To: motor design. From: engineering management. Subject: new servo motor family.

Our machine builders buy servo motors for feed axes and lifting axes. Some cabinets have still air, some allow a fan, and some machines have cooling water. We want one family of industrial AC servo motors in three versions, self-cooled, fan-cooled and water-cooled, at 2,000 of each a year.

**Performance**
- Rated/peak torque: 16/48, 28/72 and 34/72 N m, in that order. Rated speed 3,000 rpm; peak torque up to at least 2,000 rpm.
- Shaft load: 1,000 N radial at the middle of the shaft end and 300 N axial, for 15,000 hours at 3,000 rpm.
- The two larger motors drive lifting axes and must hold 30 N m with the power off.

**Fits the existing machines**
- Flange 142 mm square, spigot 130 mm, four M10 × 35 hexagon screws on a 165 mm circle, put in from the motor's side.
- Shaft end 24 × 50 mm with an M8 centre thread. The fan-cooled motor's customers use an 8 mm key; the others use clamping hubs.
- 400 V drives, which read resolvers or encoders. M23 cables for power and signals, leaving to the rear or to the front.
- Water: G1/4 hoses, 4 l/min, up to 6 bar.

**Room, without mating plugs**
- Length behind the mounting face: 320, 520 and 440 mm.
- From the shaft axis: 150 mm upward, 120 mm sideways and downward.
- No motor over 30 kg, so that two people can lift it.

**Environment**
- 40 °C ambient, IP54. The water-cooled motor's shaft end faces splashing gear oil.

**Cost**
- Average factory cost of 500 euros a motor, with all tooling paid off over three years. Share tools wherever the three versions allow it.

Processes and suppliers are open.

The designer's answer:

**What the flange leaves for the motor**

The bolt centres lie 82.5 mm from the axis. A ring spanner on an M10 screw needs about 12 mm round it, which leaves a body radius of about 70 mm at the corners. With a housing wall, that gives a stator 126 mm across. Torque must then come from length and cooling.

The stator bore is 76 mm and the running gap 0.6 mm, so the mean gap radius is 37.7 mm. Torque is 2π × radius² × stack length × air-gap shear. A 100 mm stack needs 18 kPa for 16 N m. A 150 mm stack needs 21 kPa for 28 N m and 25 kPa for 34 N m, so the demand rises with the quality of cooling. Both peaks need 54 kPa.

One long motor for all three ratings would save variants. With its brake it is 120 mm longer than the short one, and the self-cooled motor would reach 403 mm against a limit of 320. So there are two stack lengths, but one stator sheet, one rotor sheet and one magnet. At 1.6 million stator sheets a year, a progressive die pays, and sharing it serves the cost aim.

**Short windings and a surface-magnet rotor**

Only 20 mm lies between the front shield's pilot and the stack. Distributed coils cross over each other at the ends and want more. Twelve coils, each round its own tooth, fit inside 16 mm high end formers. Glass-filled PPS suits the 145 °C at which the winding sensor trips the drive. A ring-shaped board joins the coils.

The rotor has ten poles of 3.1 mm neodymium segments. At 3,000 rpm an 11 g magnet pulls outward with 0.011 × 0.0356 × 314² = 39 N, over about 440 mm² of glue. Glass tape 0.3 mm thick backs up the glue.

**Holding a steel stack in hot aluminium**

A steel jacket would put the water-cooled motor over 30 kg: the jacket has about 2.4 litres of metal, so steel adds some 12 kg. All housings are therefore aluminium, which outgrows the stack.

The housing is shrunk on at 180 °C with 0.10 to 0.25 mm of interference. Each kelvin costs 126 × 11 × 10⁻⁶ = 0.0014 mm. The loosest fit lets go near 90 °C, and I expect up to 115 °C. Three 5 mm pins, reamed through the wall into the stack, then carry the torque. At 72 N m each takes about 390 N.

**Three ways to lose heat**

The two air-cooled housings are sawn from one finned extrusion. Die-casting would need two dies, and one degree of draft over 285 mm costs 5 mm a side. The extrusion has open corners, so screws and spanner reach the flange.

For forced air, a fan beside the housing leaves little room for a plenum within 120 mm and favours one face. I put a 140 mm fan in line behind the motor, blowing forward through a duct that clears the sides by 15.5 mm. Duct sections and top plates are laser-cut and bent, which needs no dedicated forming die at 2,000 a year. A window in the top lets the connectors out.

For water, a cast housing with cored channels needs its own tool. A turned liner inside a turned jacket does not. A helical channel would need milling along its whole length, so I turn six rings and mill flats that join them on alternate sides. Water runs both ways round each ring, through 2 × 17 × 3.5 = 119 mm². At 4 l/min that is 0.56 m/s, and each kilowatt of loss warms the water by 3.6 K.

The jacket is 175 mm across and covers the bolt circle, so it has four corner notches that end 55 mm behind the mounting face. An M10 × 35 hexagon screw is 41 mm long with its head. Through a closed hole it would have to start behind the 15 mm flange and reach 56 mm. This flange therefore has open slots, and the screw enters from the corner.

**Shaft, bearings and brake**

The short motor loads its front bearing most: 1,000 × (171 + 47) / 171 = 1,275 N, plus about 20 N of rotor weight. A 6205 (14 kN) gives 7,000 hours. A 6206 (19.5 kN) gives 19,000.

I let the rear bearing locate the rotor. If the front one did, 278 mm of aluminium between it and the rear shield would outgrow the shaft by 0.29 mm at 95 K, more than the whole 0.25 mm brake gap. The front bearing floats on a wave spring of 105 to 200 N. The rear 6204 carries at most 500 N axially, an equivalent load of 0.46 × 275 + 1.42 × 500 = 840 N. At 13.5 kN that is 23,000 hours.

The shafts are C45, turned, with ground seats. At the keyway the 24 mm end holds a 20 mm round, where 72 N m makes 46 MPa of shear. The 1,000 N adds 18 MPa of bending at the shoulder. Doubled for notches, both together make 163 MPa, under C45's fatigue limit of about 250.

A shielded front bearing alone would leave a gap for splashes, so each motor has a lip seal in front of it that opens outward. Its track runs at π × 0.03 × 50 = 4.7 m/s. No oil reaches the lip on the air-cooled motors, so theirs is of PTFE, which can run dry. The water-cooled motor's is of fluoroelastomer. All three tracks are induction-hardened to 55 HRC and ground.

The brake is a bought 36 N m permanent-magnet unit that grips without current. It is screwed to the rear shield over a shim that sets its gap. A moulded guard keeps the winding's leads off its rotating armature.

**Shields, feedback and connectors**

Both shield types are die-cast in A380 and turned from both sides. One rear casting serves all three motors. One front die serves all three as well. The water-cooled motor's slots are cut afterwards.

The hot rear end speaks against an encoder's electronics, so I use a resolver, which has none.

A straight M23 socket on the 72.5 mm high pad would send its cable upward, not to the rear or the front. Angled, rotatable sockets end at 130 mm and turn to the rear or the front.

**Assembly and service**

1. The wound, impregnated stator is shrunk into its housing and pinned. The liner then goes into its jacket.
2. The rear shield, with bearing and brake, goes onto the rotor outside the housing, where a feeler gauge reaches the brake gap.
3. The front shield goes on, and the rotor is led in from the rear. The shaft seal is then pressed in from the front.
4. The resolver's stator, leads, sockets and cover follow. The phase leads have a slack loop, so they plug in before the sockets are screwed down.

With the cover off, the resolver and the screws of brake and bearing retainer are in reach. The duct comes off by its own screws.

**Check against the brief**

- Rated and peak torque: to be tested with the shaft seals fitted. Peak torque should last to about 2,200 rpm, an estimate.
- Shaft load and life: the worst bearing's fatigue life is 19,000 hours against 15,000. Grease life at the bearings' heat isn't shown, and has to be worked out from the maker's data before release.
- Holding torque: 36 N m by the brake's rating, against 30. Magnets weaken with heat, so its maker must state the torque at 115 °C; to be tested on a hot motor.
- Flange, shaft ends, key and mounting screws: met, 142 mm square, spigot 130, bolt circle 165, shaft end 24 × 50 with M8, key 8 wide, screws M10 × 35.
- Drive and feedback: a resolver, which the drives read. Running on the 400 V drives is to be tested.
- Cable directions: met, each socket to within 5° of straight to the rear and to the front.
- Length: met, 283, 464 and 393 mm against 320, 520 and 440, over dust caps and screw heads, with the sockets at their worst angle.
- Room round the axis: met, 130 mm up against 150, and against 120, 103 mm sideways at the fan's plug and 89 mm down.
- Mass: about 64 kg for one of each and 26 kg for the heaviest against 30, estimates to be weighed.
- Water: G1/4 ports met; tightness at 6 bar to be tested. The machine builders have yet to be asked for the corrosion inhibitor that the aluminium needs.
- 40 °C ambient: not shown. Each motor's losses at rated torque have to be set against what its housing sheds, then tested.
- IP54: to be tested on all three. Each has a lip seal at the shaft. The fan stands outside the sealed space, so it is an IP54 version. How long the PTFE lips last without oil is to be tested too.
- Oil splash: a fluoroelastomer lip seal on a ground track, to be tested.
- Cost: not costed, so the 500 euros stay open until parts and tools are priced. Shared sheets, castings and extrusion serve it, as do the tube-turned jacket and the bent duct.

Two weak spots are unsettled. The loosest stator fit relies on its pins when hot, and each presses on the aluminium with 390 / (5 × 3.5) = 22 MPa on average, against a yield strength of about 200. Whether they stay tight under reversing peak torque is to be tested on a hot motor. The 30 A power socket carries 44 A at peak, so the motor's data sheet must have the drive set to limit that to 3 s at a time and the effective current to 30 A. Neither the socket's maker nor the machine builders have agreed to this yet.

design.py (build123d, millimetres) builds the pieces and their assembly, and ends with product, the parts list, where each made piece names the folder of its shop programs. Its other words: bodies: what moves as one, the first standing still; joins: how the copies of a body hold; joints: a tree, each at 0 in the pose drawn; holds_by: the pair that keeps a setting, or hand, or load; cables: drawn only; order: each copy with the way it comes from, and how far; show: about six seconds of the product at work; stands: false if it is held, hung or bolted down; mounted: what a wall, door or bench holds; carries: the load of its use; yearly: how many are made in a year; spec: the ratings, loads, sizes and flows of such a product; drives: what moves each axis; tolerances: datums, sizes and fits that matter, by piece. Part 1 of 3:

FILE: design.py
"""Three AC servo motors of one 142 mm frame: self-cooled, fan-cooled and water-cooled.

A motor's pieces are drawn as seen from the rear: Z along the shaft from the flange face to the rear, Y up.
"""

import math
from functools import cache

from build123d import *


# Flange: IEC 60072 FF165
FRAME = 142
FLANGE_T = 15
FLANGE_CORNER_D, CORNER_CHAMFER = 185, 1.5
SPIGOT_D, SPIGOT_H = 130, 3.5
BOLT_CIRCLE, BOLT_HOLE = 165, 11
DISH_D, DISH_FLOOR_D, DISH_Z = 94, 88, 2.5
EJECTOR_CIRCLE, EJECTOR_D, EJECTOR_H = 72, 9, 0.3
SEAL_BORE = 55
TIE_ACROSS, TIE_OUT = 39.5, 66  # the M6 screws that tie shields and housing
TIE_POCKET_D, TIE_POCKET_DEPTH, TIE_HOLE, TIE_THREAD = 12, 6.5, 6.6, 17

# Die castings and pilots
STOCK = 0.6
DRAFT_OUT, DRAFT_IN, DRAFT_CORE, CAST_R = 0.7, 1.2, 3, 0.6
CHAMFER = 0.5
PILOT_L, PILOT_ID, PILOT_PLAY = 9, 116, 0.05
CORD, GROOVE_DEPTH, GROOVE_W, GROOVE_AT = 2.5, 2, 3.3, 2.7  # O-ring grooves
FRONT_HUB_D, FRONT_HUB_Z, FRONT_WALL, FRONT_RIBS, RIB_T = 69, 32, 3.5, 8, 3
RIM_T, RIM_FLOOR, BOLT_BOSS_D, TIE_BOSS_D, RIM_CORE_AT = 3, 3, 18, 16, (65.5, 51)

# Housings
SHORT_END, LONG_END, JACKET_END = 180, 300, 290  # from the flange face
HOUSING_W, CORNER_D, CHANNEL = 141, 137, 46
FIN_PITCH, FIN_GAP, FIN_GAPS, FIN_ROOT_D, FIN_DEPTH = 5.7, 3, 12, 135, 8.5
PORT_CORE, PORT_SLIT, PORT_MOUTH = 5, 2.6, 7.8
FRONT_BORE, STATOR_D, REAR_BORE, BORE_LEAD = 124, 126, 127, 1
# The housing goes over the stack at 180 C. The fit is drawn at its loosest and goes up to 0.25; the middle one grips to 140 C.
# At 115 C, the hottest housing's heat, the loosest leaves a gap of 0.015, which costs 4 K; three reamed pins then hold the stack without play.
SHRINK = 0.1
STATOR_SEAT = STATOR_D - SHRINK
PEG_ANGLES, PEG_Z, PEG_D, PEG_L, PEG_DEPTH = (45, 225, 315), 50, 5, 6, 2.5  # each takes 390 N of the peak torque
PEG_HOLE = PEG_D - 0.03  # a stock undersize reamer

# Water cooling
JACKET_D, NOTCH_L, NOTCH_R = 175, 40, 12  # the notches leave 12.3 round each M10 bolt, for its washer and a ring spanner
LINER_D, LINER_PLAY, LINER_SHORT = 138, 0.2, 0.3  # over the stack the liner swells by 0.08 to 0.2 of this play
NOSE_D, NOSE_END = 135, 57  # the liner is thinner under the notches, and stops on this step
# The jacket, at 100 C, is shrunk on the liner's rear land, which is left bare: it carries 300 N m and the earth.
LAND_D, LAND_Z, LAND_SHRINK = 139, 210, 0.08
LAND_CLOSURE = 0.07  # the jacket's grip and the anodising close the bore under the land, where the rear pilot enters
LINER_REAR_BORE = REAR_BORE + LAND_CLOSURE
WATER_START, WATER_W, WATER_RIB, WATER_DEPTH, WATER_RINGS = 68, 17, 4, 3.5, 6
WATER_Z = [WATER_START + i * (WATER_W + WATER_RIB) for i in range(WATER_RINGS)]
WATER_SEALS_Z = (WATER_START - WATER_RIB - GROOVE_W, WATER_Z[-1] + WATER_W + WATER_RIB)
WATER_PORTS_Z = (WATER_Z[0] + WATER_W / 2, WATER_Z[-1] + WATER_W / 2)
G14_D, G14_PITCH, G14_CORE, G14_DEPTH, SPOT_D, SPOT_DEPTH = 13.157, 1.337, 11.8, 12, 20, 1  # ISO 228 G1/4
PIN_Z, PIN_D, PIN_L, PIN_FLOOR = (36, 49, 266), 5, 20, 65  # ISO 8752; their holes end in the liner at this radius
RELIEF_W, RELIEF_DEPTH = 12.5, 0.7  # let the front O-ring pass the ports

# Stator: 12 slots
SLOTS, STATOR_BORE, SHEET = 12, 76, 0.5
STACK_Z, SHORT_STACK, LONG_STACK = 44, 100, 150
TOOTH_W, TOOTH_TIP, TOOTH_ROOT, SLOT_MOUTH, SLOT_LIP, SLOT_R = 11, 41, 54.25, 3, 39.6, 0.5
PAPER, WEDGE_T, COIL_IN, COIL_OUT, COIL_GAP = 0.25, 0.5, 41.6, 53.7, 0.4
CUFF = 4.5  # paper, wedges and saddles stand so far beyond the stack: the creepage from wire to iron
SADDLE_W, SADDLE_GAP, SADDLE_R = 10.6, 5.4, 1.5
LEAD_D, LEAD_OUT, LEAD_ACROSS = 1.1, 45, 4
FORMER_D, FORMER_ID, FORMER_T, FORMER_H, FORMER_RIM = 120, 76.8, 2, 16, 2
BOARD_D, BOARD_ID, BOARD_T, LEAD_HOLE = 120, 80, 1.6, 1.4
WIRE_R, PHASE_ANGLES, PHASE_HOLE = 53.5, (99, 90, 81), 2.9
SENSOR_SIZE, SENSOR_R, SENSOR_TOOTH = (9, 5, CUFF - FORMER_T), 46, 1
SENSOR_HOLE, SENSOR_HOLE_R, SENSOR_ANGLE = 2, 56, 63  # where its lead passes the star board

# Rotor: 10 poles
POLES, MAGNET_ARC, MAGNET_T, MAGNET_L, MAGNET_PITCH, TAPE = 10, 30, 3.1, 24.8, 25, 0.3
CORE_D, CORE_BORE, CORE_RIB_W, CORE_RIB_H, CORE_RIB_R, CORE_PRESS = 68, 34, 3.3, 1, 0.4, 0.04
RING_D, RING_T = 72, 6

# Shaft end: DIN 748 24 k6 x 50, centre hole DIN 332 D M8, key DIN 6885 A 8 x 7
END_D, END_L = 24, 50
CENTRE_THREAD, CENTRE_CORE, CENTRE_DRILLED, CENTRE_SINK = 19, 6.8, 25, 10
KEY_W, KEY_H, KEY_DEPTH, KEY_L, KEY_Z, KEY_ANGLE = 8, 7, 4, 28, -32, 40
KEYWAY_W = KEY_W - 0.03  # P9
COLLAR_D, NECK_D, STUB_D, SEAT_PRESS, HUB_PRESS = 38, 25, 12.7, 0.01, 0.04
TRACK_D, TRACK_LEAD_D, TRACK_Z = 29.9, 27, (4, 12.5)  # DIN 3760 lead-in and lip track, hardened to 55 HRC; the bearing passes clear over it
ROOT_R = 0.5
TAIL_L, TAIL_RELIEF_D, TAIL_RELIEF_W = 11, 10.4, 2  # M12 x 1

# Bearings: 6206 floats at the front, 6204 locates at the rear
FRONT_BEARING, FRONT_BEARING_Z, WAVE_ROOM, WAVE_BORE = (30, 62, 16), 14, 1.5, 54
REAR_BEARING, REAR_BEARING_Z, REAR_SHOULDER_D = (20, 47, 14), 6, 41  # from the housing's end
RETAINER_D, RETAINER_T, RETAINER_GAP, RETAINER_CIRCLE = 78, 4, 0.2, 67  # it bears on the outer ring alone
RECESS_D, RECESS_BOSS_D, RECESS_BOSS_Z = 79, 85, 10  # takes the retainer and centres the brake
SHAFT_CLIP = (23.9, 1.3, 1.2)  # DIN 471 25
SEAL_Z, SEAL_W = 4, 7
SEAL_SHOULDER_D = 50

# Rear shield, from the housing's end
REAR_L, REAR_PLATE, REAR_D, REAR_WALL, REAR_FLOOR = 77, 6, 120, 2.5, 3
SIDE_PAD_H = 58
PAD_FROM, PAD_TO, PAD_Y, PAD_T = -24, 50, 72.5, 5.5
REAR_HUB_D, REAR_HUB_Z, CLAMP_BOSS_D, BOSS_Z, COVER_BOSS_Z = 57, 32, 6, 11, 19
WINDOW_W, WINDOW_FROM, WINDOW_ARC = 5.6, 60, 45
GROMMET_W, GROMMET_FLANGE_W, GROMMET_LIP = 6.2, 9, 1.5
WINDOW_LEADS = [*((a, 3.4) for a in PHASE_ANGLES), (SENSOR_ANGLE, 1.6), (72, 2.4)]  # angle and size: phases, sensor, brake
GUARD_FROM, GUARD_ARC, GUARD_R, GUARD_T, GUARD_L, GUARD_OPEN = 52, 61, 51.3, 2.2, 48, 12  # leads the wires past the brake
GUARD_ANGLES, GUARD_SCREW_R, GUARD_FOOT_W, GUARD_FOOT_T = (45, 120), 53.8, 6.4, 2.5
EARTH_R, EARTH_ANGLE = 44, 114
COVER_SCREW, COVER_T, COVER_POST_L = (47, 15.5), 3, 60
COVER_KEY = 5  # one post stands so far off the pattern, so that cover and gasket go on one way only
GASKET_T, GASKET_ID, GASKET_HOLE = 3, 80, 9.4  # the posts stop the cover when the foam is down to 2
COVER_Z = COVER_BOSS_Z + COVER_POST_L
M3_THREAD, M3_HOLE, M4_HOLE, M5_HOLE = 7.5, 3.4, 4.5, 5.5

# Resolver, size 21
RESOLVER_D, RESOLVER_Z, RESOLVER_BODY_D, RESOLVER_L, RESOLVER_ROTOR_D = 52.4, 24, 49, 24, 30
SPACER_BORE, SPACER_L, RESOLVER_ROTOR_L = 12.8, 6, 20
CLAMP_R, CLAMP_D, RESOLVER_PROUD = 29.5, 9, 0.2  # its flange stands above the hub, so that the washers bear on it
NUT_Z = REAR_BEARING_Z + REAR_BEARING[2] + SPACER_L + RESOLVER_ROTOR_L

# Holding brake
BRAKE_D, BRAKE_SEAT_D, BRAKE_CIRCLE, BRAKE_L, BRAKE_THREAD = 100, 104, 90, 30, 11
BRAKE_GAP, BRAKE_HUB_Z, BRAKE_HUB_L, BRAKE_KEY_L = 0.25, -40, 28, 20
SHIM_T, SHIM_BORE = 0.5, RECESS_D + 0.5

# Angled M23 sockets
POWER_AT, SIGNAL_AT = (-4.5, 22), (30.5, 46)  # across, and from the housing's end
SOCKET_FLANGE, SOCKET_FLANGE_T, SOCKET_PITCH, SOCKET_HOLE = 34, 4, 28, 16
SOCKET_THREAD, SOCKET_DRILLED, PAD_RIB_W, PAD_RIB_DEPTH = 5, 5.8, 5, 7.1  # ribs under the pad keep the screw holes blind
ELBOW_D, ELBOW_FOOT, ELBOW_AXIS, ELBOW_L, CAP_END = 32, 10, 40, 31, 55
ELBOW_SEAM_W, ELBOW_SEAM_H, ELBOW_FLAT, SCALLOP_D = 2, 0.4, 1.5, 12
PLUG_D, PLUG_IN, PLUG_OUT, PLUG_KEY, PLUG_BARB = 14.5, 9, 6, 1.2, 0.3  # the contact inserts
SWIVEL_SET, POWER_SWIVEL, SIGNAL_SWIVEL = 5, 240, 180

# Air duct, from the flange face
DUCT_W, DUCT_H, DUCT_T, DUCT_R = 175, 178, 1.5, 1.5
DUCT_SLOPE, DUCT_SHOULDER, RAIL_EDGE, RAIL_SCREW = 58, 15, 63.5, 70
DUCT_START, DUCT_SEAM, PLATE_SEAM, DUCT_END, SEAM_GAP = 110, 224, 280, 460, 1
PLATE_T, PLATE_R, PLATE_DROP, PLATE_SLOPE, PLATE_WING, PLATE_EDGE = 2, 2, 5, 30, 62.5, 76.4
RAIL_SCREWS_Z = (118, 209, 233, 259, 320, 352, 385, 444)
POST_Y, POSTS_Z, POST_THREAD, POST_PLAY = 56, (125, 147, 238, 286), 7.5, 0.1
CAP_SCREWS_Z = POSTS_Z[1::2]  # these posts take cap screws, the others button heads
CLINCH_HOLE = 5.4  # for self-clinching nuts M4
PLATE_WINDOW = (-24, 50, 304, 386)  # across from, to; along from, to
EYE_HOLE_AT, EYE_HOLE_D = (-30, 404), 10
GRILLE_Z = DUCT_END + PLATE_T
GRILLE_H, GRILLE_FLANGE, GRILLE_SCREW_Z, GRILLE_EAR = 144, 22, 448, 12
GRILLE_RINGS, GRILLE_START, GRILLE_PITCH, GRILLE_SLOT, GRILLE_SPOKE = 7, 29, 6.2, 4, 4  # slots to ISO 13857
FAN_W, FAN_L, FAN_BORE, FAN_PITCH, FAN_HUB_D = 140, 38, 136, 124.5, 56
FAN_PLUG_Z, FAN_PLUG_HOLE = 400, 12.2

LABEL_W, LABEL_L, LABEL_T, LABEL_Z, JACKET_LABEL_Z = 40, 66, 0.15, 18, 64

# Where the motors stand: across, along, height of the axis
STANDS = [(0, 0, FRAME / 2), (-229, 0, DUCT_H / 2), (-474, 0, JACKET_D / 2)]
ENDS = [SHORT_END, LONG_END, JACKET_END]
STACKS = [SHORT_STACK, LONG_STACK, LONG_STACK]

UP = (Align.CENTER, Align.CENTER, Align.MIN)
DOWN = (Align.CENTER, Align.CENTER, Align.MAX)


def tan(degrees):
    return math.tan(math.radians(degrees))


def polar(radius, angle):
    return radius * math.cos(math.radians(angle)), radius * math.sin(math.radians(angle))


def turned(point, angle):
    return polar(math.hypot(*point), math.degrees(math.atan2(point[1], point[0])) + angle)


def at_height(points, z):
    return [(x, y, z) for x, y in points]


REAR_TIES = [turned((-TIE_ACROSS, TIE_OUT), 90 * i) for i in range(4)]
FRONT_TIES = REAR_TIES + [(-x, y) for x, y in REAR_TIES]
BOLTS = [polar(BOLT_CIRCLE / 2, 45 + 90 * i) for i in range(4)]
BRAKE_SCREWS = [polar(BRAKE_CIRCLE / 2, 45 + 90 * i) for i in range(4)]
CLAMP_SCREWS = [polar(CLAMP_R, 90 + 120 * i) for i in range(3)]
EARTH_SCREW = polar(EARTH_R, EARTH_ANGLE)
CORNERS = [(1, 1), (-1, 1), (-1, -1), (1, -1)]
COVER_SCREWS = [(i * COVER_SCREW[0], j * COVER_SCREW[1] + COVER_KEY * (i == j == -1)) for i, j in CORNERS]
RETAINER_SCREWS = [polar(RETAINER_CIRCLE / 2, 30 + 120 * i) for i in range(3)]
GUARD_SCREWS = [polar(GUARD_SCREW_R, a) for a in GUARD_ANGLES]
# Places, finished hole, cored hole, height
FLOOR_BOSSES = [(BRAKE_SCREWS, M5_HOLE, 5, BOSS_Z), ([EARTH_SCREW], 4, 3.3, BOSS_Z), (COVER_SCREWS, 4, 3.3, COVER_BOSS_Z)]
SOCKET_SCREWS = [(i * SOCKET_PITCH / 2, j * SOCKET_PITCH / 2) for i, j in CORNERS]
FAN_SCREWS = [(i * FAN_PITCH / 2, j * FAN_PITCH / 2) for i, j in CORNERS]
TOOTH_ANGLES = [(i + 0.5) * 360 / SLOTS for i in range(SLOTS)]
COIL_LEADS = [[turned((LEAD_OUT, side * LEAD_ACROSS), a) for side in (-1, 1)] for a in TOOTH_ANGLES]


def half_section(points):
    """A sketch to revolve about Z, from (diameter, z) points; a third number rounds that corner."""
    with BuildSketch(Plane.XZ) as section:
        with BuildLine():
            Polyline([(p[0] / 2, p[1]) for p in points], close=True)
        make_face()
        for d, z, radius in [p for p in points if len(p) == 3]:
            fillet(section.vertices().sort_by_distance((d / 2, z, 0))[0], radius)
    return section.sketch


def tapped_hole(size, core, thread, drilled):
    """A blind tapped hole with its drill point, from z = 0 downward."""
    with BuildPart() as hole:
        revolve(half_section([(0, 0), (size, 0), (size, -thread), (core, -thread), (core, -drilled), (0, -drilled - core / 2 / tan(70))]), Axis.Z)
    return hole.part


def drafted(sketch, wide, narrow, angle, rounded=False):
    """A body that has the sketch's outline at the first height, and draws in toward the second; a negative angle spreads it."""
    plane = Plane.XY.offset(wide)
    with BuildPart() as body:
        with BuildSketch(plane):
            add(sketch)
        extrude(amount=narrow - wide)
        draft(body.faces() - body.faces().filter_by(Plane.XY), plane, math.copysign(1, narrow - wide) * angle)
        if rounded:
            fillet(body.edges().filter_by_position(Axis.Z, narrow - 0.01, narrow + 0.01), CAST_R)
    return body.part


def make_ring(outside, inside, length):
    with BuildPart() as ring:
        with BuildSketch():
            Circle(outside / 2)
            Circle(inside / 2, mode=Mode.SUBTRACT)
        extrude(amount=length)
    return ring.part


def sector(inside, outside, start, arc):
    """A piece of a ring, as a sketch."""
    with BuildSketch() as piece:
        with BuildLine():
            inner, outer = CenterArc((0, 0), inside, start, arc), CenterArc((0, 0), outside, start, arc)
            Line(inner @ 0, outer @ 0)
            Line(inner @ 1, outer @ 1)
        make_face()
    return piece.sketch


def pilot_outline(bore, face, way):
    """The turned outside of a pilot that stands on a face, from its root to its tip, with the O-ring's groove."""
    d, root = bore - PILOT_PLAY, bore - 2 * GROOVE_DEPTH
    steps = [(d, 0), (d, GROOVE_AT), (root, GROOVE_AT), (root, GROOVE_AT + GROOVE_W), (d, GROOVE_AT + GROOVE_W), (d, PILOT_L - CHAMFER),
             (d - 2 * CHAMFER, PILOT_L)]
    return [(diameter, face + way * z) for diameter, z in steps]


# ---------------------------------------------------------------- front shields

WAVE_Z = FRONT_BEARING_Z - WAVE_ROOM


@cache
def rim_pockets():
    """What is cored out of the flange from behind: all but its rim, the bosses and their ribs."""
    with BuildSketch() as pockets:
        Rectangle(FRAME - 2 * RIM_T, FRAME - 2 * RIM_T)
        Circle(BOLT_CIRCLE / 2, mode=Mode.INTERSECT)
        Circle(FRONT_BORE / 2 + 1.2, mode=Mode.SUBTRACT)
        with Locations(BOLTS):
            Circle(BOLT_BOSS_D / 2, mode=Mode.SUBTRACT)
        with Locations(FRONT_TIES):
            Circle(TIE_BOSS_D / 2, mode=Mode.SUBTRACT)
        with Locations([Rot(Z=math.degrees(math.atan2(y, x))) for x, y in FRONT_TIES]):
            Rectangle(FRAME, RIB_T, align=(Align.MIN, Align.CENTER), mode=Mode.SUBTRACT)
        with PolarLocations(RIM_CORE_AT[0], 4), Locations((0, RIM_CORE_AT[1]), (0, -RIM_CORE_AT[1])):
            Circle(2.5)
        for amount in (-1.5, 2.5, -1):  # rounds the corners both ways
            offset(amount=amount)
    return pockets.sketch


def front_casting():
    """The front shield as it leaves the die, with the narrower throat that stops the shaft seal."""
    back, tip, seat, face = FLANGE_T + STOCK, FLANGE_T + PILOT_L + STOCK, FRONT_BEARING[1] - 2 * STOCK, -SPIGOT_H - STOCK
    floor, lean = DISH_Z + FRONT_WALL, 2 * tan(DRAFT_CORE)
    with BuildSketch() as flange:
        Rectangle(FRAME, FRAME)
        Circle(FLANGE_CORNER_D / 2, mode=Mode.INTERSECT)
    with BuildSketch() as rib:
        Rectangle((PILOT_ID - FRONT_HUB_D) / 2 + 3, RIB_T)
    with BuildSketch() as pocket:
        SlotCenterToCenter(TIE_POCKET_D, TIE_POCKET_D)
    with BuildPart() as casting:
        add(drafted(flange.sketch, back, -STOCK, DRAFT_OUT))
        spigot, pilot = SPIGOT_D + 2 * STOCK, FRONT_BORE + 2 * STOCK
        revolve(half_section([(0, face), (spigot, face), (spigot + 0.35, -STOCK, CAST_R), (spigot + 3, -STOCK), (spigot + 3, 0),
                              (pilot + 0.6, 0), (pilot + 0.6, back), (pilot, tip), (0, tip)]), Axis.Z)
        # Ring pocket between hub and pilot
        revolve(half_section([(FRONT_HUB_D, tip), (FRONT_HUB_D, floor), (DISH_D - 1, floor, 2), (DISH_D + 7, 0, 1.5), (PILOT_ID - 1.2, 0, 1.5),
                              (PILOT_ID, tip)]), Axis.Z, mode=Mode.SUBTRACT)
        revolve(half_section([(0, floor - 1), (FRONT_HUB_D + 6, floor - 1), (FRONT_HUB_D + 6, floor), (FRONT_HUB_D + 1.3, floor, 1),
                              (FRONT_HUB_D, FRONT_HUB_Z + STOCK), (0, FRONT_HUB_Z + STOCK)]), Axis.Z)
        with PolarLocations((FRONT_HUB_D + PILOT_ID) / 4, FRONT_RIBS, 180 / FRONT_RIBS):
            add(drafted(rib.sketch, -1, FLANGE_T + 2, 2))
        cored, neck, step = SEAL_BORE - 2 * STOCK, SEAL_SHOULDER_D - 2 * STOCK, SEAL_Z + SEAL_W - STOCK
        waist = [(cored - lean * 8, step, 0.8), (neck, step), (neck - lean * 3, WAVE_Z + STOCK)]
        revolve(half_section([(0, face), (DISH_D + STOCK, face), (DISH_FLOOR_D, DISH_Z, 2), (cored, DISH_Z), *waist, (seat - 1, WAVE_Z + STOCK, 0.8),
                              (seat, FRONT_HUB_Z + STOCK), (0, FRONT_HUB_Z + STOCK)]), Axis.Z, mode=Mode.SUBTRACT)
        with PolarLocations(EJECTOR_CIRCLE / 2, 4), Locations((0, 0, DISH_Z - EJECTOR_H)):
            Cone(EJECTOR_D / 2 - 0.1, EJECTOR_D / 2 + 0.2, 1, align=UP)
        add([drafted(outline, back, RIM_FLOOR, DRAFT_CORE, rounded=True) for outline in rim_pockets().faces()], mode=Mode.SUBTRACT)
        # Pockets for the screw heads, open to the rim
        with PolarLocations(TIE_OUT + TIE_POCKET_D / 2, 4), Locations((0, TIE_ACROSS), (0, -TIE_ACROSS)):
            add(drafted(pocket.sketch, TIE_POCKET_DEPTH, -1, -DRAFT_CORE), mode=Mode.SUBTRACT)
        # Cored leads for the drilled holes
        for points, d in ((BOLTS, BOLT_HOLE), (FRONT_TIES, TIE_HOLE)):
            with Locations(at_height(points, back)):
                Cone(d / 2 - 0.3 - 17 * tan(2.5), d / 2 - 0.3, 17, align=DOWN, mode=Mode.SUBTRACT)
    return casting.part


def front_machined():
    bore, throat, seat, outside = SEAL_BORE, SEAL_SHOULDER_D, FRONT_BEARING[1], FLANGE_CORNER_D + 10
    with BuildPart() as shield:
        add(front_casting())
        revolve(half_section([(0, -10), (0, -SPIGOT_H), (SPIGOT_D - 2 * CHAMFER, -SPIGOT_H), (SPIGOT_D, CHAMFER - SPIGOT_H), (SPIGOT_D, 0),
                              (FLANGE_CORNER_D - 2 * CORNER_CHAMFER, 0), (outside, CORNER_CHAMFER + 5), (outside, -10)]), Axis.Z, mode=Mode.SUBTRACT)
        tip = FLANGE_T + PILOT_L
        revolve(half_section([(outside, FLANGE_T), *pilot_outline(FRONT_BORE, FLANGE_T, 1), (PILOT_ID - 2, tip), (PILOT_ID - 2, tip + 5),
                              (outside, tip + 5)]), Axis.Z, mode=Mode.SUBTRACT)
        revolve(half_section([(0, 0), (bore + 2 * CHAMFER, 0), (bore + 2 * CHAMFER, DISH_Z), (bore, DISH_Z + CHAMFER),
                              (bore, SEAL_Z + SEAL_W), (throat, SEAL_Z + SEAL_W),
                              (throat, WAVE_Z), (seat, WAVE_Z), (seat, FRONT_HUB_Z - 1), (seat + 2, FRONT_HUB_Z),
                              (FRONT_HUB_D + 4, FRONT_HUB_Z), (FRONT_HUB_D + 4, FRONT_HUB_Z + 5), (0, FRONT_HUB_Z + 5)]), Axis.Z, mode=Mode.SUBTRACT)
        with Locations(BOLTS):
            Hole(BOLT_HOLE / 2)
        with Locations(FRONT_TIES):
            Hole(TIE_HOLE / 2)
    return shield.part


def make_front_shield():
    with BuildPart() as shield:
        add(front_machined())
    return shield.part


def make_slotted_shield():
    """The water-cooled motor's shield: its mounting holes are opened to the corners."""
    with BuildPart() as shield:
        add(front_machined())
        with Locations((0, 0, DISH_Z)):
            Cylinder(EJECTOR_CIRCLE / 2 + EJECTOR_D / 2 + 1, 1, align=DOWN, mode=Mode.SUBTRACT)
        with BuildSketch():
            with PolarLocations(BOLT_CIRCLE / 2 + BOLT_HOLE, 4, 45):
                Rectangle(2 * BOLT_HOLE, BOLT_HOLE)
        extrude(amount=FLANGE_T, mode=Mode.SUBTRACT)
    return shield.part


# ---------------------------------------------------------------- housings

def frame_outline():
    """The square body with its four corner channels."""
    with BuildSketch() as outline:
        Rectangle(HOUSING_W, 2 * CHANNEL)
        Rectangle(2 * CHANNEL, HOUSING_W)
        Circle(CORNER_D / 2)
        fillet(outline.vertices(), 0.8)
    return outline.sketch


@cache
def finned_section():
    """The extruded section, with its eight open screw ports; the bore has stock for turning."""
    half = HOUSING_W / 2
    with BuildSketch() as section:
        add(frame_outline())
        for i in range(FIN_GAPS):
            across = (i - (FIN_GAPS - 1) / 2) * FIN_PITCH
            root = max(math.sqrt((FIN_ROOT_D / 2) ** 2 - across ** 2), half - FIN_DEPTH)
            with PolarLocations(half, 4), Locations((0, across)):
                SlotOverall(2 * (half - root) + 0.2, FIN_GAP, mode=Mode.SUBTRACT)
        with PolarLocations(TIE_OUT, 4), Locations((0, TIE_ACROSS), (0, -TIE_ACROSS)):
            Circle(PORT_CORE / 2, mode=Mode.SUBTRACT)
            Polygon((2, -PORT_SLIT / 2), (half - TIE_OUT, -PORT_MOUTH / 2), (half - TIE_OUT, PORT_MOUTH / 2), (2, PORT_SLIT / 2), align=None,
                    mode=Mode.SUBTRACT)
        tips = [v for v in section.vertices()
                if abs(max(abs(v.X), abs(v.Y)) - half) < 0.01 and min(abs(v.X), abs(v.Y)) < TIE_ACROSS - PORT_MOUTH / 2 - 1]
        fillet(tips, 0.5)
        Circle(FRONT_BORE / 2 - 0.75, mode=Mode.SUBTRACT)
    return section.sketch


def peg_places():
    """The tips of the stator's pins, with Z pointing outward. Their holes are drilled and reamed into the stack once it is shrunk in."""
    return [Rot(Z=a) * Location((STATOR_D / 2 - PEG_DEPTH, 0, PEG_Z), (0, 90, 0)) for a in PEG_ANGLES]


def stator_bore(start, end, stack, rear_bore=REAR_BORE):
    """The bore of a housing: the stator drops freely to its seat and stops on the shoulder, and the pilots enter the ends."""
    lead, seat_end = 2 * BORE_LEAD * tan(30), STACK_Z + stack + 1
    return [(FRONT_BORE + lead, start), (FRONT_BORE, start + BORE_LEAD), (FRONT_BORE, STACK_Z), (STATOR_SEAT, STACK_Z), (STATOR_SEAT, seat_end),
            (rear_bore, seat_end + 2 * BORE_LEAD), (rear_bore, end - BORE_LEAD), (rear_bore + lead, end)]


def finned_housing(end, stack):
    with BuildPart() as housing:
        with BuildSketch(Plane.XY.offset(FLANGE_T)):
            add(finned_section())
        extrude(amount=end - FLANGE_T)
        revolve(half_section([(0, FLANGE_T), *stator_bore(FLANGE_T, end, stack), (0, end)]), Axis.Z, mode=Mode.SUBTRACT)
        with Locations(at_height(FRONT_TIES, FLANGE_T)):
            Cylinder(3, TIE_THREAD, align=UP, mode=Mode.SUBTRACT)
        with Locations(at_height(REAR_TIES, end)):
            Cylinder(3, TIE_THREAD, align=DOWN, mode=Mode.SUBTRACT)
        with Locations(peg_places()):
            Cylinder(PEG_HOLE / 2, 2 * PEG_L, align=UP, mode=Mode.SUBTRACT)
    return housing.part


def make_short_housing():
    with BuildPart() as housing:
        add(finned_housing(SHORT_END, SHORT_STACK))
    return housing.part


def side_places(half_width, stations):
    """Places on the two side walls, at both heights of the posts, with Z pointing outward."""
    return [Plane((i * half_width, j * POST_Y, z), x_dir=(0, 0, 1), z_dir=(i, 0, 0)).location for z in stations for i, j in CORNERS]


def make_long_housing():
    hole = tapped_hole(4, 3.3, POST_THREAD, POST_THREAD + 1.5)
    with BuildPart() as housing:
        add(finned_housing(LONG_END, LONG_STACK))
        with Locations(side_places(CHANNEL, POSTS_Z)):  # for the duct's posts
            add(hole, mode=Mode.SUBTRACT)
    return housing.part


def port_places():
    return [Plane((JACKET_D / 2 - SPOT_DEPTH, 0, z), x_dir=(0, 0, 1), z_dir=(1, 0, 0)).location for z in WATER_PORTS_Z]


def pin_places():
    """The floors of the pins' holes, which are drilled through the jacket into the liner once the two are shrunk together."""
    return [Plane((0, PIN_FLOOR, z), x_dir=(1, 0, 0), z_dir=(0, 1, 0)).location for z in PIN_Z]


def relief_outline(z, run_on=0):
    """A shallow ring in the jacket's bore with ramps of 20 degrees, from its rear end forward."""
    foot = RELIEF_W / 2 + (RELIEF_DEPTH + run_on) / tan(20)
    bore, floor = LINER_D - 2 * run_on, LINER_D + 2 * RELIEF_DEPTH
    return [(bore, z + foot), (floor, z + RELIEF_W / 2), (floor, z - RELIEF_W / 2), (bore, z - foot)]


def jacket_bore(reliefs=()):
    """From the rear end forward: the land's seat, a ramp of 20 degrees for the O-rings, their bore, and the step that stops the liner."""
    ramp = LAND_Z - 2
    return [(LAND_D + 4 * tan(20), JACKET_END), (LAND_D, JACKET_END - 2), (LAND_D, ramp), (LINER_D, ramp - (LAND_D - LINER_D) / 2 / tan(20)),
            *[point for z in reliefs for point in relief_outline(z)], (LINER_D, NOSE_END), (NOSE_D + 2 * CHAMFER, NOSE_END),
            (NOSE_D, NOSE_END - CHAMFER), (NOSE_D, FLANGE_T + CHAMFER), (NOSE_D + 2 * CHAMFER, FLANGE_T)]


def make_water_jacket():
    hole, wall = tapped_hole(6, 5, TIE_THREAD, TIE_THREAD + 3), (JACKET_D - LINER_D) / 2
    with BuildPart() as jacket:
        revolve(half_section([(JACKET_D - 2 * CHAMFER, FLANGE_T), (JACKET_D, FLANGE_T + CHAMFER), (JACKET_D, JACKET_END - CHAMFER),
                              (JACKET_D - 2 * CHAMFER, JACKET_END), *jacket_bore(WATER_PORTS_Z[::-1])]), Axis.Z)
        with BuildSketch(Plane.XY.offset(FLANGE_T)):  # room for the mounting screws
            with GridLocations(3 * CHANNEL, 3 * CHANNEL, 2, 2):
                RectangleRounded(CHANNEL, CHANNEL, NOTCH_R)
        extrude(amount=NOTCH_L, mode=Mode.SUBTRACT)
        with Locations(at_height(FRONT_TIES, FLANGE_T)):
            add(hole, rotation=(180, 0, 0), mode=Mode.SUBTRACT)
        with Locations(at_height(REAR_TIES, JACKET_END)):
            add(hole, mode=Mode.SUBTRACT)
        with Locations(pin_places()):
            Cylinder(PIN_D / 2, JACKET_D / 2, align=UP, mode=Mode.SUBTRACT)
        with Locations(port_places()):  # water ports
            Cylinder(SPOT_D / 2, 2 * SPOT_DEPTH, align=UP, mode=Mode.SUBTRACT)
            Cylinder(G14_D / 2, G14_DEPTH, align=DOWN, mode=Mode.SUBTRACT)
            Cylinder(G14_CORE / 2, wall + 2, align=DOWN, mode=Mode.SUBTRACT)
    return jacket.part


LINER_Z = (FLANGE_T + LINER_SHORT, JACKET_END - LINER_SHORT)


def liner_outside():
    """From the front end back: nose, ribs and land."""
    steps = [(NOSE_D - LINER_PLAY, LINER_Z[0], NOSE_END), (LINER_D - LINER_PLAY, NOSE_END, LAND_Z)]
    land, end = LAND_D + LAND_SHRINK, LINER_Z[1]
    return [*[p for d, a, b in steps for p in ((d - 2 * CHAMFER, a), (d, a + CHAMFER), (d, b))], (land, LAND_Z + 2), (land, end - CHAMFER),
            (land - 2 * CHAMFER, end)]


def make_cooling_liner():
    """Water runs both ways round each ring channel, and crosses the ribs at flats on alternate sides."""
    with BuildPart() as liner:
        revolve(half_section([*stator_bore(*LINER_Z, LONG_STACK, LINER_REAR_BORE), *liner_outside()[::-1]]), Axis.Z)
        for stations, width, depth in ((WATER_Z, WATER_W, WATER_DEPTH), (WATER_SEALS_Z, GROOVE_W, GROOVE_DEPTH)):
            with BuildSketch(Plane.XZ):
                with Locations([(LINER_D / 2 - depth, z) for z in stations]):
                    Rectangle(2 * depth, width, align=Align.MIN)
            revolve(axis=Axis.Z, mode=Mode.SUBTRACT)
        with Locations([((-1) ** (i + 1) * (LINER_D / 2 + 0.2), 0, z - WATER_RIB / 2) for i, z in enumerate(WATER_Z[1:])]):
            Box(2 * WATER_DEPTH, LINER_D / 2, WATER_RIB + 2, mode=Mode.SUBTRACT)
        with Locations(pin_places()):
            Cylinder(PIN_D / 2, PIN_L, align=UP, mode=Mode.SUBTRACT)
        with Locations(peg_places()):
            Cylinder(PEG_HOLE / 2, 2 * PEG_L, align=UP, mode=Mode.SUBTRACT)
    return liner.part


# ---------------------------------------------------------------- rear shield and cover

REAR_TAPER = (REAR_L - REAR_PLATE) * tan(DRAFT_OUT)
BEARING_END = REAR_BEARING_Z + REAR_BEARING[2]
RECESS_Z = REAR_BEARING_Z + RETAINER_GAP


def cup_outline(inset, top):
    """The rear housing's outline: a round with a pad on each side and one for the sockets."""
    with BuildSketch() as outline:
        Circle(REAR_D / 2 - inset)
        Rectangle(REAR_D + 1 - 2 * inset, SIDE_PAD_H - 2 * inset)
        with Locations((PAD_FROM + inset, 0)):
            Rectangle(PAD_TO - PAD_FROM - 2 * inset, top, align=Align.MIN)
        fillet(outline.vertices(), 2 - inset / 2)
    return outline.sketch


def cup_room():
    """The mouth of the room for the resolver and the leads."""
    inset = REAR_TAPER + REAR_WALL
    with BuildSketch() as room:
        Circle(REAR_D / 2 - inset)
        Rectangle(REAR_D + 1 - 2 * inset, SIDE_PAD_H - 2 * inset)
        with Locations((PAD_FROM + inset, 0)):
            Rectangle(PAD_TO - PAD_FROM - 2 * inset, PAD_Y - PAD_T + 1.5, align=Align.MIN)
        fillet(room.vertices(), 2.5)
    return room.sketch


def window_outline(width, longer=0):
    """The curved slot for the leads; longer: degrees more at each end."""
    with BuildSketch() as window:
        with BuildLine(mode=Mode.PRIVATE):
            arc = CenterArc((0, 0), WIRE_R, WINDOW_FROM - longer, WINDOW_ARC + 2 * longer)
        SlotArc(arc, width)
    return window.sketch


def pad_rib(row):
    """The section of the rib under a row of socket screws; the outer ones run into the side walls, the inner ones into each other."""
    inner = SIGNAL_AT[0] - SOCKET_PITCH / 2
    left = PAD_FROM + 1.5 if row - PAD_FROM < 2 * PAD_RIB_W else row - PAD_RIB_W / 2
    right = PAD_TO - 1.5 if PAD_TO - row < 2 * PAD_RIB_W else inner if 0 < inner - row < 2 * PAD_RIB_W else row + PAD_RIB_W / 2
    with BuildSketch() as rib, Locations((left, PAD_Y - PAD_RIB_DEPTH)):
        RectangleRounded(right - left, PAD_RIB_DEPTH - 1.5, 1, align=Align.MIN)
    return rib.sketch


def rear_casting():
    end, hub_end, seat = REAR_L + STOCK, REAR_HUB_Z + STOCK, REAR_BEARING[1] - 2 * STOCK
    pilot, tip, recess = REAR_BORE + 2 * STOCK, -PILOT_L - STOCK, RECESS_D - 2 * STOCK
    with BuildSketch() as rib:
        Rectangle(30, RIB_T)
    with BuildPart() as casting:
        add(drafted(frame_outline(), -STOCK, REAR_PLATE, 2))
        add(drafted(cup_outline(-(REAR_PLATE + STOCK) * tan(DRAFT_OUT), PAD_Y + 1.4), -STOCK, end, DRAFT_OUT))
        add(drafted(cup_room(), end, REAR_FLOOR, DRAFT_IN, rounded=True), mode=Mode.SUBTRACT)
        # Pilot, hub, bosses, ribs and the window for the leads
        revolve(half_section([(PILOT_ID - 4, 0), (PILOT_ID - 4, -STOCK), (PILOT_ID - 0.8, -STOCK, CAST_R), (PILOT_ID, tip),
                              (pilot, tip), (pilot + 0.6, -STOCK, CAST_R), (pilot + 4, -STOCK), (pilot + 4, 0)]), Axis.Z)
        with Locations((0, 0, hub_end)):
            Cone(REAR_HUB_D / 2 + 0.55, REAR_HUB_D / 2, REAR_HUB_Z - 1, align=DOWN)
        with Locations((0, 0, RECESS_BOSS_Z)):
            Cone(RECESS_BOSS_D / 2 + 0.5, RECESS_BOSS_D / 2, RECESS_BOSS_Z - 1, align=DOWN)
        with Locations(at_height(GUARD_SCREWS, BOSS_Z)):
            Cone(CLAMP_BOSS_D / 2 + 0.8, CLAMP_BOSS_D / 2 + 0.3, BOSS_Z - 1, align=DOWN)
        with Locations(at_height(CLAMP_SCREWS, hub_end)):
            Cone(CLAMP_BOSS_D / 2 + 0.55, CLAMP_BOSS_D / 2, REAR_HUB_Z - 1, align=DOWN)
        with PolarLocations(REAR_D / 4 + 11.5, 4, 45):
            add(drafted(rib.sketch, REAR_FLOOR - 1, RECESS_BOSS_Z - 1, DRAFT_CORE))
        for across, along in (POWER_AT, SIGNAL_AT):
            for row in (across - SOCKET_PITCH / 2, across + SOCKET_PITCH / 2):
                add(drafted(pad_rib(row), along + SOCKET_PITCH / 2 + 3, REAR_FLOOR - 1, -DRAFT_OUT))
        for points, size, core, top in FLOOR_BOSSES:
            with Locations(at_height(points, top)):
                Cone(size + 0.7, size + 0.2, top - 1, align=DOWN)
                Cone(core / 2 - 0.4, core / 2 - 0.1, top + STOCK, align=DOWN, mode=Mode.SUBTRACT)
        resolver = RESOLVER_D - 2 * STOCK
        revolve(half_section([(0, -STOCK), (recess, -STOCK), (recess - 0.7, RECESS_Z - STOCK, 0.8), (seat, RECESS_Z - STOCK),
                              (seat - 1, BEARING_END - STOCK, 0.8), (REAR_SHOULDER_D - 2 * STOCK, BEARING_END - STOCK),
                              (REAR_SHOULDER_D - 2 * STOCK - 0.5, RESOLVER_Z + STOCK),
                              (resolver - 0.8, RESOLVER_Z + STOCK, 0.8), (resolver, hub_end), (0, hub_end)]), Axis.Z, mode=Mode.SUBTRACT)
        add(drafted(window_outline(WINDOW_W), -STOCK, REAR_FLOOR, -DRAFT_CORE), mode=Mode.SUBTRACT)
    return casting.part


def pad_place(at, z=0):
    """A socket's place on the pad: Z up, Y to the rear."""
    return Plane((at[0], PAD_Y, at[1] + z), x_dir=(-1, 0, 0), z_dir=(0, 1, 0)).location


def make_rear_shield():
    seat, outside = REAR_BEARING[1], FLANGE_CORNER_D
    m3, socket_m3 = tapped_hole(3, 2.5, M3_THREAD, M3_THREAD + 1.5), tapped_hole(3, 2.5, SOCKET_THREAD, SOCKET_DRILLED)
    hub_face = 2 * CLAMP_R + CLAMP_BOSS_D + 2
    with BuildPart() as shield:
        add(rear_casting())
        revolve(half_section([(outside, 0), *pilot_outline(REAR_BORE, 0, -1), (PILOT_ID - 2, -PILOT_L), (PILOT_ID - 2, -15), (outside, -15)]), Axis.Z,
                mode=Mode.SUBTRACT)
        revolve(half_section([(0, -1), (BRAKE_SEAT_D, -1), (BRAKE_SEAT_D, 0), (RECESS_D + 2 * CHAMFER, 0), (RECESS_D, CHAMFER),
                              (RECESS_D, RECESS_Z), (seat + 2 * CHAMFER, RECESS_Z), (seat, RECESS_Z + CHAMFER),
                              (seat, BEARING_END), (REAR_SHOULDER_D, BEARING_END), (REAR_SHOULDER_D, RESOLVER_Z),
                              (RESOLVER_D, RESOLVER_Z), (RESOLVER_D, REAR_HUB_Z - CHAMFER),
                              (RESOLVER_D + 2 * CHAMFER, REAR_HUB_Z), (hub_face, REAR_HUB_Z), (hub_face, REAR_HUB_Z + 2), (0, REAR_HUB_Z + 2)]),
                Axis.Z, mode=Mode.SUBTRACT)
        with Locations((0, 0, REAR_L)):
            Cylinder(outside / 2, 5, align=UP, mode=Mode.SUBTRACT)
        with Locations((0, PAD_Y, -10)):
            Box(FRAME, 5, REAR_L + 20, align=(Align.CENTER, Align.MIN, Align.MIN), mode=Mode.SUBTRACT)
        with Locations(REAR_TIES):
            Hole(TIE_HOLE / 2)
        for points, size, _, top in FLOOR_BOSSES:
            with Locations(at_height(points, top)):
                Hole(size / 2, top + 1)
        with Locations(at_height(RETAINER_SCREWS, RECESS_BOSS_Z)):
            Hole(M4_HOLE / 2, RECESS_BOSS_Z)
        with Locations(at_height(CLAMP_SCREWS, REAR_HUB_Z)):
            add(m3, mode=Mode.SUBTRACT)
        with Locations(at_height(GUARD_SCREWS, -STOCK)):
            add(m3, rotation=(180, 0, 0), mode=Mode.SUBTRACT)
        with Locations(pad_place(POWER_AT), pad_place(SIGNAL_AT)):
            Cylinder(SOCKET_HOLE / 2, PAD_T + 1, align=DOWN, mode=Mode.SUBTRACT)
            with Locations(SOCKET_SCREWS):
                add(socket_m3, mode=Mode.SUBTRACT)
    return shield.part


def make_bearing_retainer():
    """Three screws draw it against the locating bearing's outer ring; they are reached from the cover's side."""
    with BuildPart() as retainer:
        add(make_ring(RETAINER_D, REAR_SHOULDER_D, RETAINER_T))
        with Locations(RETAINER_SCREWS):
            Hole(2)
    return retainer.part


def guard_feet():
    """The two feet in plan, each from its cheek to round its screw."""
    cheek = math.degrees(GUARD_T / GUARD_R)
    with BuildSketch() as feet:
        for start, end in ((GUARD_ANGLES[0], GUARD_FROM + cheek), (GUARD_FROM + GUARD_ARC - cheek, GUARD_ANGLES[1])):
            add(sector(GUARD_SCREW_R - GUARD_FOOT_W / 2, GUARD_SCREW_R + GUARD_FOOT_W / 2, start, end - start))
        with Locations(GUARD_SCREWS):
            Circle(GUARD_FOOT_W / 2)
    return feet.faces()


def guard_reliefs():
    """What is left open at the guard's foot: room for the shield's pilot, and for the grommet and the brake's lead."""
    cheek = math.degrees(GUARD_T / GUARD_R) + 0.5
    rooms = [sector(GUARD_SCREW_R + GUARD_FOOT_W / 2 + 0.1, REAR_BORE / 2 + 3, GUARD_FROM - 3, GUARD_ARC + 6),
             sector(GUARD_R - 3, REAR_BORE / 2, GUARD_FROM + cheek, GUARD_ARC - 2 * cheek)]
    return [drafted(room, 0, -GUARD_OPEN, DRAFT_CORE) for room in rooms]


def make_lead_guard():
    """A channel that the housing's bore closes: it stands between the leads and the brake's armature. z = 0 is its seat on the shield."""
    cheek, rim = math.degrees(GUARD_T / GUARD_R), REAR_BORE / 2 - 0.5
    with BuildSketch() as channel:
        add(sector(GUARD_R, rim, GUARD_FROM, GUARD_ARC))
        add(sector(GUARD_R + GUARD_T, rim + 1, GUARD_FROM + cheek, GUARD_ARC - 2 * cheek), mode=Mode.SUBTRACT)
    with BuildPart() as guard:
        add(drafted(channel.sketch, 0, -GUARD_L, 0.6))
        add([drafted(foot, 0, -GUARD_FOOT_T, 2) for foot in guard_feet()])
        add(guard_reliefs(), mode=Mode.SUBTRACT)
        with Locations(GUARD_SCREWS):
            Hole(M3_HOLE / 2)
    return guard.part


def cover_face(hole):
    with BuildSketch() as face:
        add(cup_outline(REAR_TAPER, PAD_Y))
        with Locations(COVER_SCREWS):
            Circle(hole / 2, mode=Mode.SUBTRACT)
    return face.sketch


def make_rear_cover():
    with BuildPart() as cover:
        extrude(cover_face(M4_HOLE), amount=COVER_T)
    return cover.part


def make_cover_gasket():
    """Closed-cell foam, drawn free: the shield's rim sinks a third of the way into it."""
    with BuildPart() as gasket:
        with BuildSketch():
            add(cover_face(GASKET_HOLE))
            Circle(GASKET_ID / 2, mode=Mode.SUBTRACT)
        extrude(amount=GASKET_T)
    return gasket.part


def make_lead_grommet():
    """Lines the window and grips the leads; a flange lies on the floor, and a lip at each end catches under it."""
    with BuildPart() as grommet:
        for outline, start, end in ((window_outline(GROMMET_W, 0.7), -STOCK - GROMMET_LIP, -STOCK), (window_outline(GROMMET_W), -STOCK, REAR_FLOOR),
                                    (window_outline(GROMMET_FLANGE_W), REAR_FLOOR, REAR_FLOOR + GROMMET_LIP)):
            with BuildSketch(Plane.XY.offset(start)):
                add(outline)
            extrude(amount=end - start)
        for angle, size in WINDOW_LEADS:
            with Locations(polar(WIRE_R, angle)):
                Hole(size / 2)
    return grommet.part


def make_brake_shim():
    """Sets the brake's air gap: it is picked from 0.1 to 1 thick, in steps of 0.1, and passes over the bearing and its retainer."""
    with BuildPart() as shim:
        add(make_ring(BRAKE_D, SHIM_BORE, SHIM_T))
        with Locations(BRAKE_SCREWS):
            Hole(M5_HOLE / 2)
    return shim.part


# ---------------------------------------------------------------- stator

def slot_outline():
    """Corners of the slot that lies on +X, from one side of its mouth to the other."""
    side = [(STATOR_BORE / 2 - 1.5, -SLOT_MOUTH / 2), (SLOT_LIP, -SLOT_MOUTH / 2), turned((TOOTH_TIP, TOOTH_W / 2), -180 / SLOTS),
            turned((TOOTH_ROOT, TOOTH_W / 2), -180 / SLOTS)]
    return [*side, (TOOTH_ROOT / math.cos(math.pi / SLOTS), 0), *[(x, -y) for x, y in side[::-1]]]


@cache
def slot_face():
    with BuildSketch() as slot:
        Polygon(*slot_outline(), align=None)
        fillet(slot.vertices().filter_by_position(Axis.X, TOOTH_TIP + 1, STATOR_D), SLOT_R)
    return slot.sketch


def make_lamination():
    with BuildPart() as lamination:
        with BuildSketch():
            Circle(STATOR_D / 2)
            Circle(STATOR_BORE / 2, mode=Mode.SUBTRACT)
            with PolarLocations(0, SLOTS):
                add(slot_face(), mode=Mode.SUBTRACT)
            with Locations([Rot(Z=a) * Pos(X=STATOR_D / 2) for a in PEG_ANGLES]):
                RectangleRounded(2 * PEG_DEPTH, PEG_D, SLOT_R, mode=Mode.SUBTRACT)
        extrude(amount=SHEET)
    return lamination.part


def make_slot_liner(stack):
    """Covers the slot's back, its flanks and both lips, up to the mouth."""
    leaf = COIL_IN / math.cos(math.pi / SLOTS)
    with BuildPart() as liner:
        with BuildSketch(Plane.XY.offset(-CUFF)):
            add(slot_face())
            offset(slot_face(), -PAPER, kind=Kind.INTERSECTION, mode=Mode.SUBTRACT)
            Rectangle(2 * TOOTH_TIP, SLOT_MOUTH + 0.1, mode=Mode.SUBTRACT)
            with Locations((leaf, 0)):  # the leaf between the two coils is a strip of its own, pushed in after winding
                Rectangle(slot_outline()[4][0] - leaf - PAPER / 2, PAPER, align=(Align.MIN, Align.CENTER))
        extrude(amount=stack + 2 * CUFF)
    return liner.part


def make_slot_wedge(stack):
    """A creased strip that shuts the slot under both coils; its edges stand on the lined lips."""
    with BuildPart() as wedge:
        with BuildSketch(Plane.XY.offset(-CUFF)):
            RegularPolygon(COIL_IN, SLOTS, major_radius=False)
            RegularPolygon(COIL_IN - WEDGE_T, SLOTS, major_radius=False, mode=Mode.SUBTRACT)
            offset(slot_face(), -PAPER, kind=Kind.INTERSECTION, mode=Mode.INTERSECT)
        extrude(amount=stack + 2 * CUFF)
    return wedge.part


def tooth_saddle():
    """Two rounded rails on a tooth, over which the wire turns."""
    lean, start = (CUFF - FORMER_T) * tan(2), FORMER_ID / 2 + 1.3
    with BuildPart() as saddle:
        with BuildSketch(Plane.YZ.offset(start)) as rails:
            Polygon((SADDLE_GAP / 2, FORMER_T), (SADDLE_W / 2, FORMER_T), (SADDLE_W / 2 - lean, CUFF), (SADDLE_GAP / 2 + lean, CUFF), align=None)
            fillet(rails.vertices().sort_by_distance((SADDLE_W / 2, CUFF, 0))[0], SADDLE_R)
            mirror(about=Plane.YZ)
        extrude(amount=COIL_OUT - start, dir=(1, 0, 0))
    return saddle.part

def make_end_former():
    """Insulates the stack's end, lifts and fences in the end turns, and carries the star board."""
    inner, saddle = FORMER_ID / 2, tooth_saddle()
    with BuildPart() as former:
        with BuildSketch():
            Circle(FORMER_D / 2)
            Circle(inner, mode=Mode.SUBTRACT)
            with PolarLocations(0, SLOTS):
                add(slot_face(), mode=Mode.SUBTRACT)
        extrude(amount=FORMER_T)
        rim = FORMER_D - 2 * FORMER_RIM
        revolve(half_section([(rim, FORMER_T), (FORMER_D, FORMER_T), (FORMER_D - 0.4, FORMER_H), (rim + 0.4, FORMER_H)]), Axis.Z)
        with BuildSketch(Plane.XY.offset(FORMER_T)):
            with PolarLocations(inner + 1.3, SLOTS, TOOTH_ANGLES[0]):
                RectangleRounded(2.2, TOOTH_W, 0.6)
        extrude(amount=FORMER_H - FORMER_T, taper=1)
        with PolarLocations(0, SLOTS, TOOTH_ANGLES[0]):
            add(saddle)
    return former.part


def make_coil(stack):
    """One tooth's winding, which fills half a slot on each side, with its two leads."""
    # The wire lies closer than this outline, and leaves the winding needle a lane in the slot's middle
    window_w, window_l = TOOTH_W + 2 * PAPER, stack + 2 * CUFF
    with BuildPart() as coil:
        for out in (COIL_IN, COIL_OUT):
            build = out * tan(180 / SLOTS) - COIL_GAP - window_w / 2
            with BuildSketch(Plane.YZ.offset(out)), Locations((0, stack / 2)):
                RectangleRounded(window_w + 2 * build, window_l + 2 * build, build)
        loft(ruled=True)
        with Locations((TOOTH_TIP, 0, stack / 2)):
            Box(TOOTH_ROOT, window_w, window_l, mode=Mode.SUBTRACT)
        with Locations([(LEAD_OUT, side * LEAD_ACROSS, stack + CUFF + 2) for side in (-1, 1)]):
            Cylinder(LEAD_D / 2, FORMER_H + BOARD_T - CUFF - 1, align=UP)
    return coil.part


def make_star_board():
    with BuildPart() as board:
        with BuildSketch():
            Circle(BOARD_D / 2)
            Circle(BOARD_ID / 2, mode=Mode.SUBTRACT)
            with Locations([lead for leads in COIL_LEADS for lead in leads]):
                Circle(LEAD_HOLE / 2, mode=Mode.SUBTRACT)
            with Locations([polar(WIRE_R, a) for a in PHASE_ANGLES]):
                Circle(PHASE_HOLE / 2, mode=Mode.SUBTRACT)
            with Locations(polar(SENSOR_HOLE_R, SENSOR_ANGLE)):
                Circle(SENSOR_HOLE / 2, mode=Mode.SUBTRACT)
        extrude(amount=BOARD_T)
    return board.part


def make_temperature_sensor():
    """Lies between one tooth's rails: the coil is wound over it, and the resin beds it in."""
    with BuildPart() as sensor:
        Box(*SENSOR_SIZE, align=UP)
        fillet(sensor.edges().filter_by(Axis.X), 0.6)
    return sensor.part


# ---------------------------------------------------------------- rotor

def shaft_outline(end, stack, braked):
    """(diameter, z) from the drive end to the tail; the shoulders have a radius."""
    front, core, rear = FRONT_BEARING[0] + SEAT_PRESS, CORE_BORE + CORE_PRESS, REAR_BEARING[0] + SEAT_PRESS
    shoulder, collar = FRONT_BEARING_Z + FRONT_BEARING[2], STACK_Z - RING_T
    seat_end, neck = STACK_Z + stack + RING_T + 2, end + BRAKE_HUB_Z
    bearing, stub, thread = end + REAR_BEARING_Z, end + BEARING_END - 0.5, end + NUT_Z - 0.5
    steps = [(END_D + SEAT_PRESS, -END_L, 0), (front, 0, shoulder), (COLLAR_D, shoulder, collar)]
    outline = [p for d, a, b in steps for p in ((d - 2 * CHAMFER, a), (d, a + CHAMFER), (d, b, ROOT_R))][:-1] + [(COLLAR_D, collar)]
    outline[3:5] = [(TRACK_LEAD_D, 0), *((TRACK_D, z) for z in TRACK_Z), (front, TRACK_Z[1] + CHAMFER)]
    hub = NECK_D + HUB_PRESS
    steps = [(core, collar, seat_end), *([(CORE_BORE - 2, seat_end, neck), (hub, neck, bearing)] if braked else [(NECK_D, seat_end, bearing)]),
             (rear, bearing, stub), (STUB_D, stub, thread), (12, thread, thread + TAIL_L)]
    chamfers = [0.3 if d in (NECK_D, hub, STUB_D) else CHAMFER + 0.2 * (d == 12) for d, _, _ in steps]
    return outline + [p for (d, a, b), c in zip(steps, chamfers) for p in ((d, a, ROOT_R) if d > 12 else (d, a), (d, b - c), (d - 2 * c, b))]


def keyway(diameter, z, length):
    with BuildSketch(Plane.XZ.offset(KEY_DEPTH - diameter / 2)) as slot, Locations((0, z)):
        SlotOverall(length, KEYWAY_W, rotation=90)
    return slot.sketch


def shaft(end, stack, braked):
    outline, centre = shaft_outline(end, stack, braked), tapped_hole(8, CENTRE_CORE, CENTRE_THREAD, CENTRE_DRILLED)
    with BuildPart() as part:
        revolve(half_section([(0, -END_L), *outline, (0, outline[-1][1])]), Axis.Z)
        with Locations((0, 0, -END_L)):
            add(centre, rotation=(180, 0, 0), mode=Mode.SUBTRACT)
            Cone(CENTRE_SINK / 2, 0, CENTRE_SINK / 2 / tan(30), align=UP, mode=Mode.SUBTRACT)
        with Locations((0, 0, end + NUT_Z - 0.5)):
            add(make_ring(STUB_D, TAIL_RELIEF_D, TAIL_RELIEF_W), mode=Mode.SUBTRACT)
        with Locations((0, 0, outline[-1][1])):
            Cone(0, 2.5, 2.5 / tan(30), align=DOWN, mode=Mode.SUBTRACT)
        if braked:
            with Locations((0, 0, end + BRAKE_HUB_Z + BRAKE_HUB_L)):
                add(make_ring(NECK_D + 2, SHAFT_CLIP[0], SHAFT_CLIP[1]), mode=Mode.SUBTRACT)
            extrude(keyway(NECK_D, end + BRAKE_HUB_Z + BRAKE_HUB_L / 2, BRAKE_KEY_L), amount=-KEY_H, mode=Mode.SUBTRACT)
    return part.part


def make_short_shaft():
    with BuildPart() as part:
        add(shaft(SHORT_END, SHORT_STACK, braked=False))
    return part.part


def make_long_shaft():
    with BuildPart() as part:
        add(shaft(JACKET_END, LONG_STACK, braked=True))
    return part.part


def make_keyed_shaft():
    with BuildPart() as part:
        add(shaft(LONG_END, LONG_STACK, braked=True))
        extrude(keyway(END_D, KEY_Z, KEY_L), amount=-KEY_H, mode=Mode.SUBTRACT)
    return part.part


def core_section():
    with BuildSketch() as section:
        Circle(CORE_D / 2)
        with PolarLocations(CORE_D / 2, POLES, 180 / POLES):  # ribs that line the sheets up in the stacking jig, and space the magnets
            RectangleRounded(2 * CORE_RIB_H, CORE_RIB_W, CORE_RIB_R)
        Circle(CORE_BORE / 2, mode=Mode.SUBTRACT)
    return section.sketch


def make_rotor_lamination():
    with BuildPart() as lamination:
        extrude(core_section(), amount=SHEET)
    return lamination.part


def make_balance_ring():
    """Closes the magnet rows; it is drilled where the rotor proves heavy."""
    with BuildPart() as ring:
        with BuildSketch():
            Circle(RING_D / 2)
            Circle(CORE_BORE / 2, mode=Mode.SUBTRACT)
        extrude(amount=RING_T)
        chamfer(ring.edges().filter_by(GeomType.CIRCLE).filter_by(lambda e: e.radius < CORE_D / 2).sort_by(Axis.Z)[0], CHAMFER)
    return ring.part


def make_magnet():
    with BuildPart() as magnet:
        with BuildSketch(Plane.XZ.rotated((0, 0, -MAGNET_ARC / 2))), Locations((CORE_D / 2, 0)):
            Rectangle(MAGNET_T, MAGNET_L, align=Align.MIN)
        revolve(axis=Axis.Z, revolution_arc=MAGNET_ARC)
    return magnet.part


def make_banding(stack):
    return make_ring(CORE_D + 2 * MAGNET_T + 2 * TAPE, CORE_D + 2 * MAGNET_T, stack)


def make_resolver_spacer():
    return make_ring(NECK_D, SPACER_BORE, SPACER_L)


# ---------------------------------------------------------------- air duct

FRONT_DUCT_Z = (DUCT_START, DUCT_SEAM - SEAM_GAP / 2)
REAR_DUCT_Z = (DUCT_SEAM + SEAM_GAP / 2, DUCT_END)
MIDDLE_PLATE_Z = (REAR_DUCT_Z[0], PLATE_SEAM - SEAM_GAP / 2)
WINDOW_PLATE_Z = (PLATE_SEAM + SEAM_GAP / 2, DUCT_END)
PLATE_Y = DUCT_H / 2 - DUCT_T
GRILLE_W = DUCT_W - 2 * DUCT_T - 2 * POST_PLAY


def duct_outline():
    """The outside of the trough, from one rail's edge round the bottom to the other's."""
    wide, high, flat = DUCT_W / 2, DUCT_H / 2, DUCT_W / 2 - DUCT_SHOULDER / tan(DUCT_SLOPE)
    side = [(RAIL_EDGE, high), (flat, high), (wide, high - DUCT_SHOULDER), (wide, DUCT_SHOULDER - high), (flat, -high)]
    return side + [(-x, y) for x, y in side[::-1]]


def plate_outline():
    """The upper face of a top plate: its wings lie under the rails."""
    side = [(PLATE_EDGE, PLATE_Y), (PLATE_WING, PLATE_Y), (PLATE_WING - PLATE_DROP / tan(PLATE_SLOPE), PLATE_Y - PLATE_DROP)]
    return [(-x, y) for x, y in side] + side[::-1]
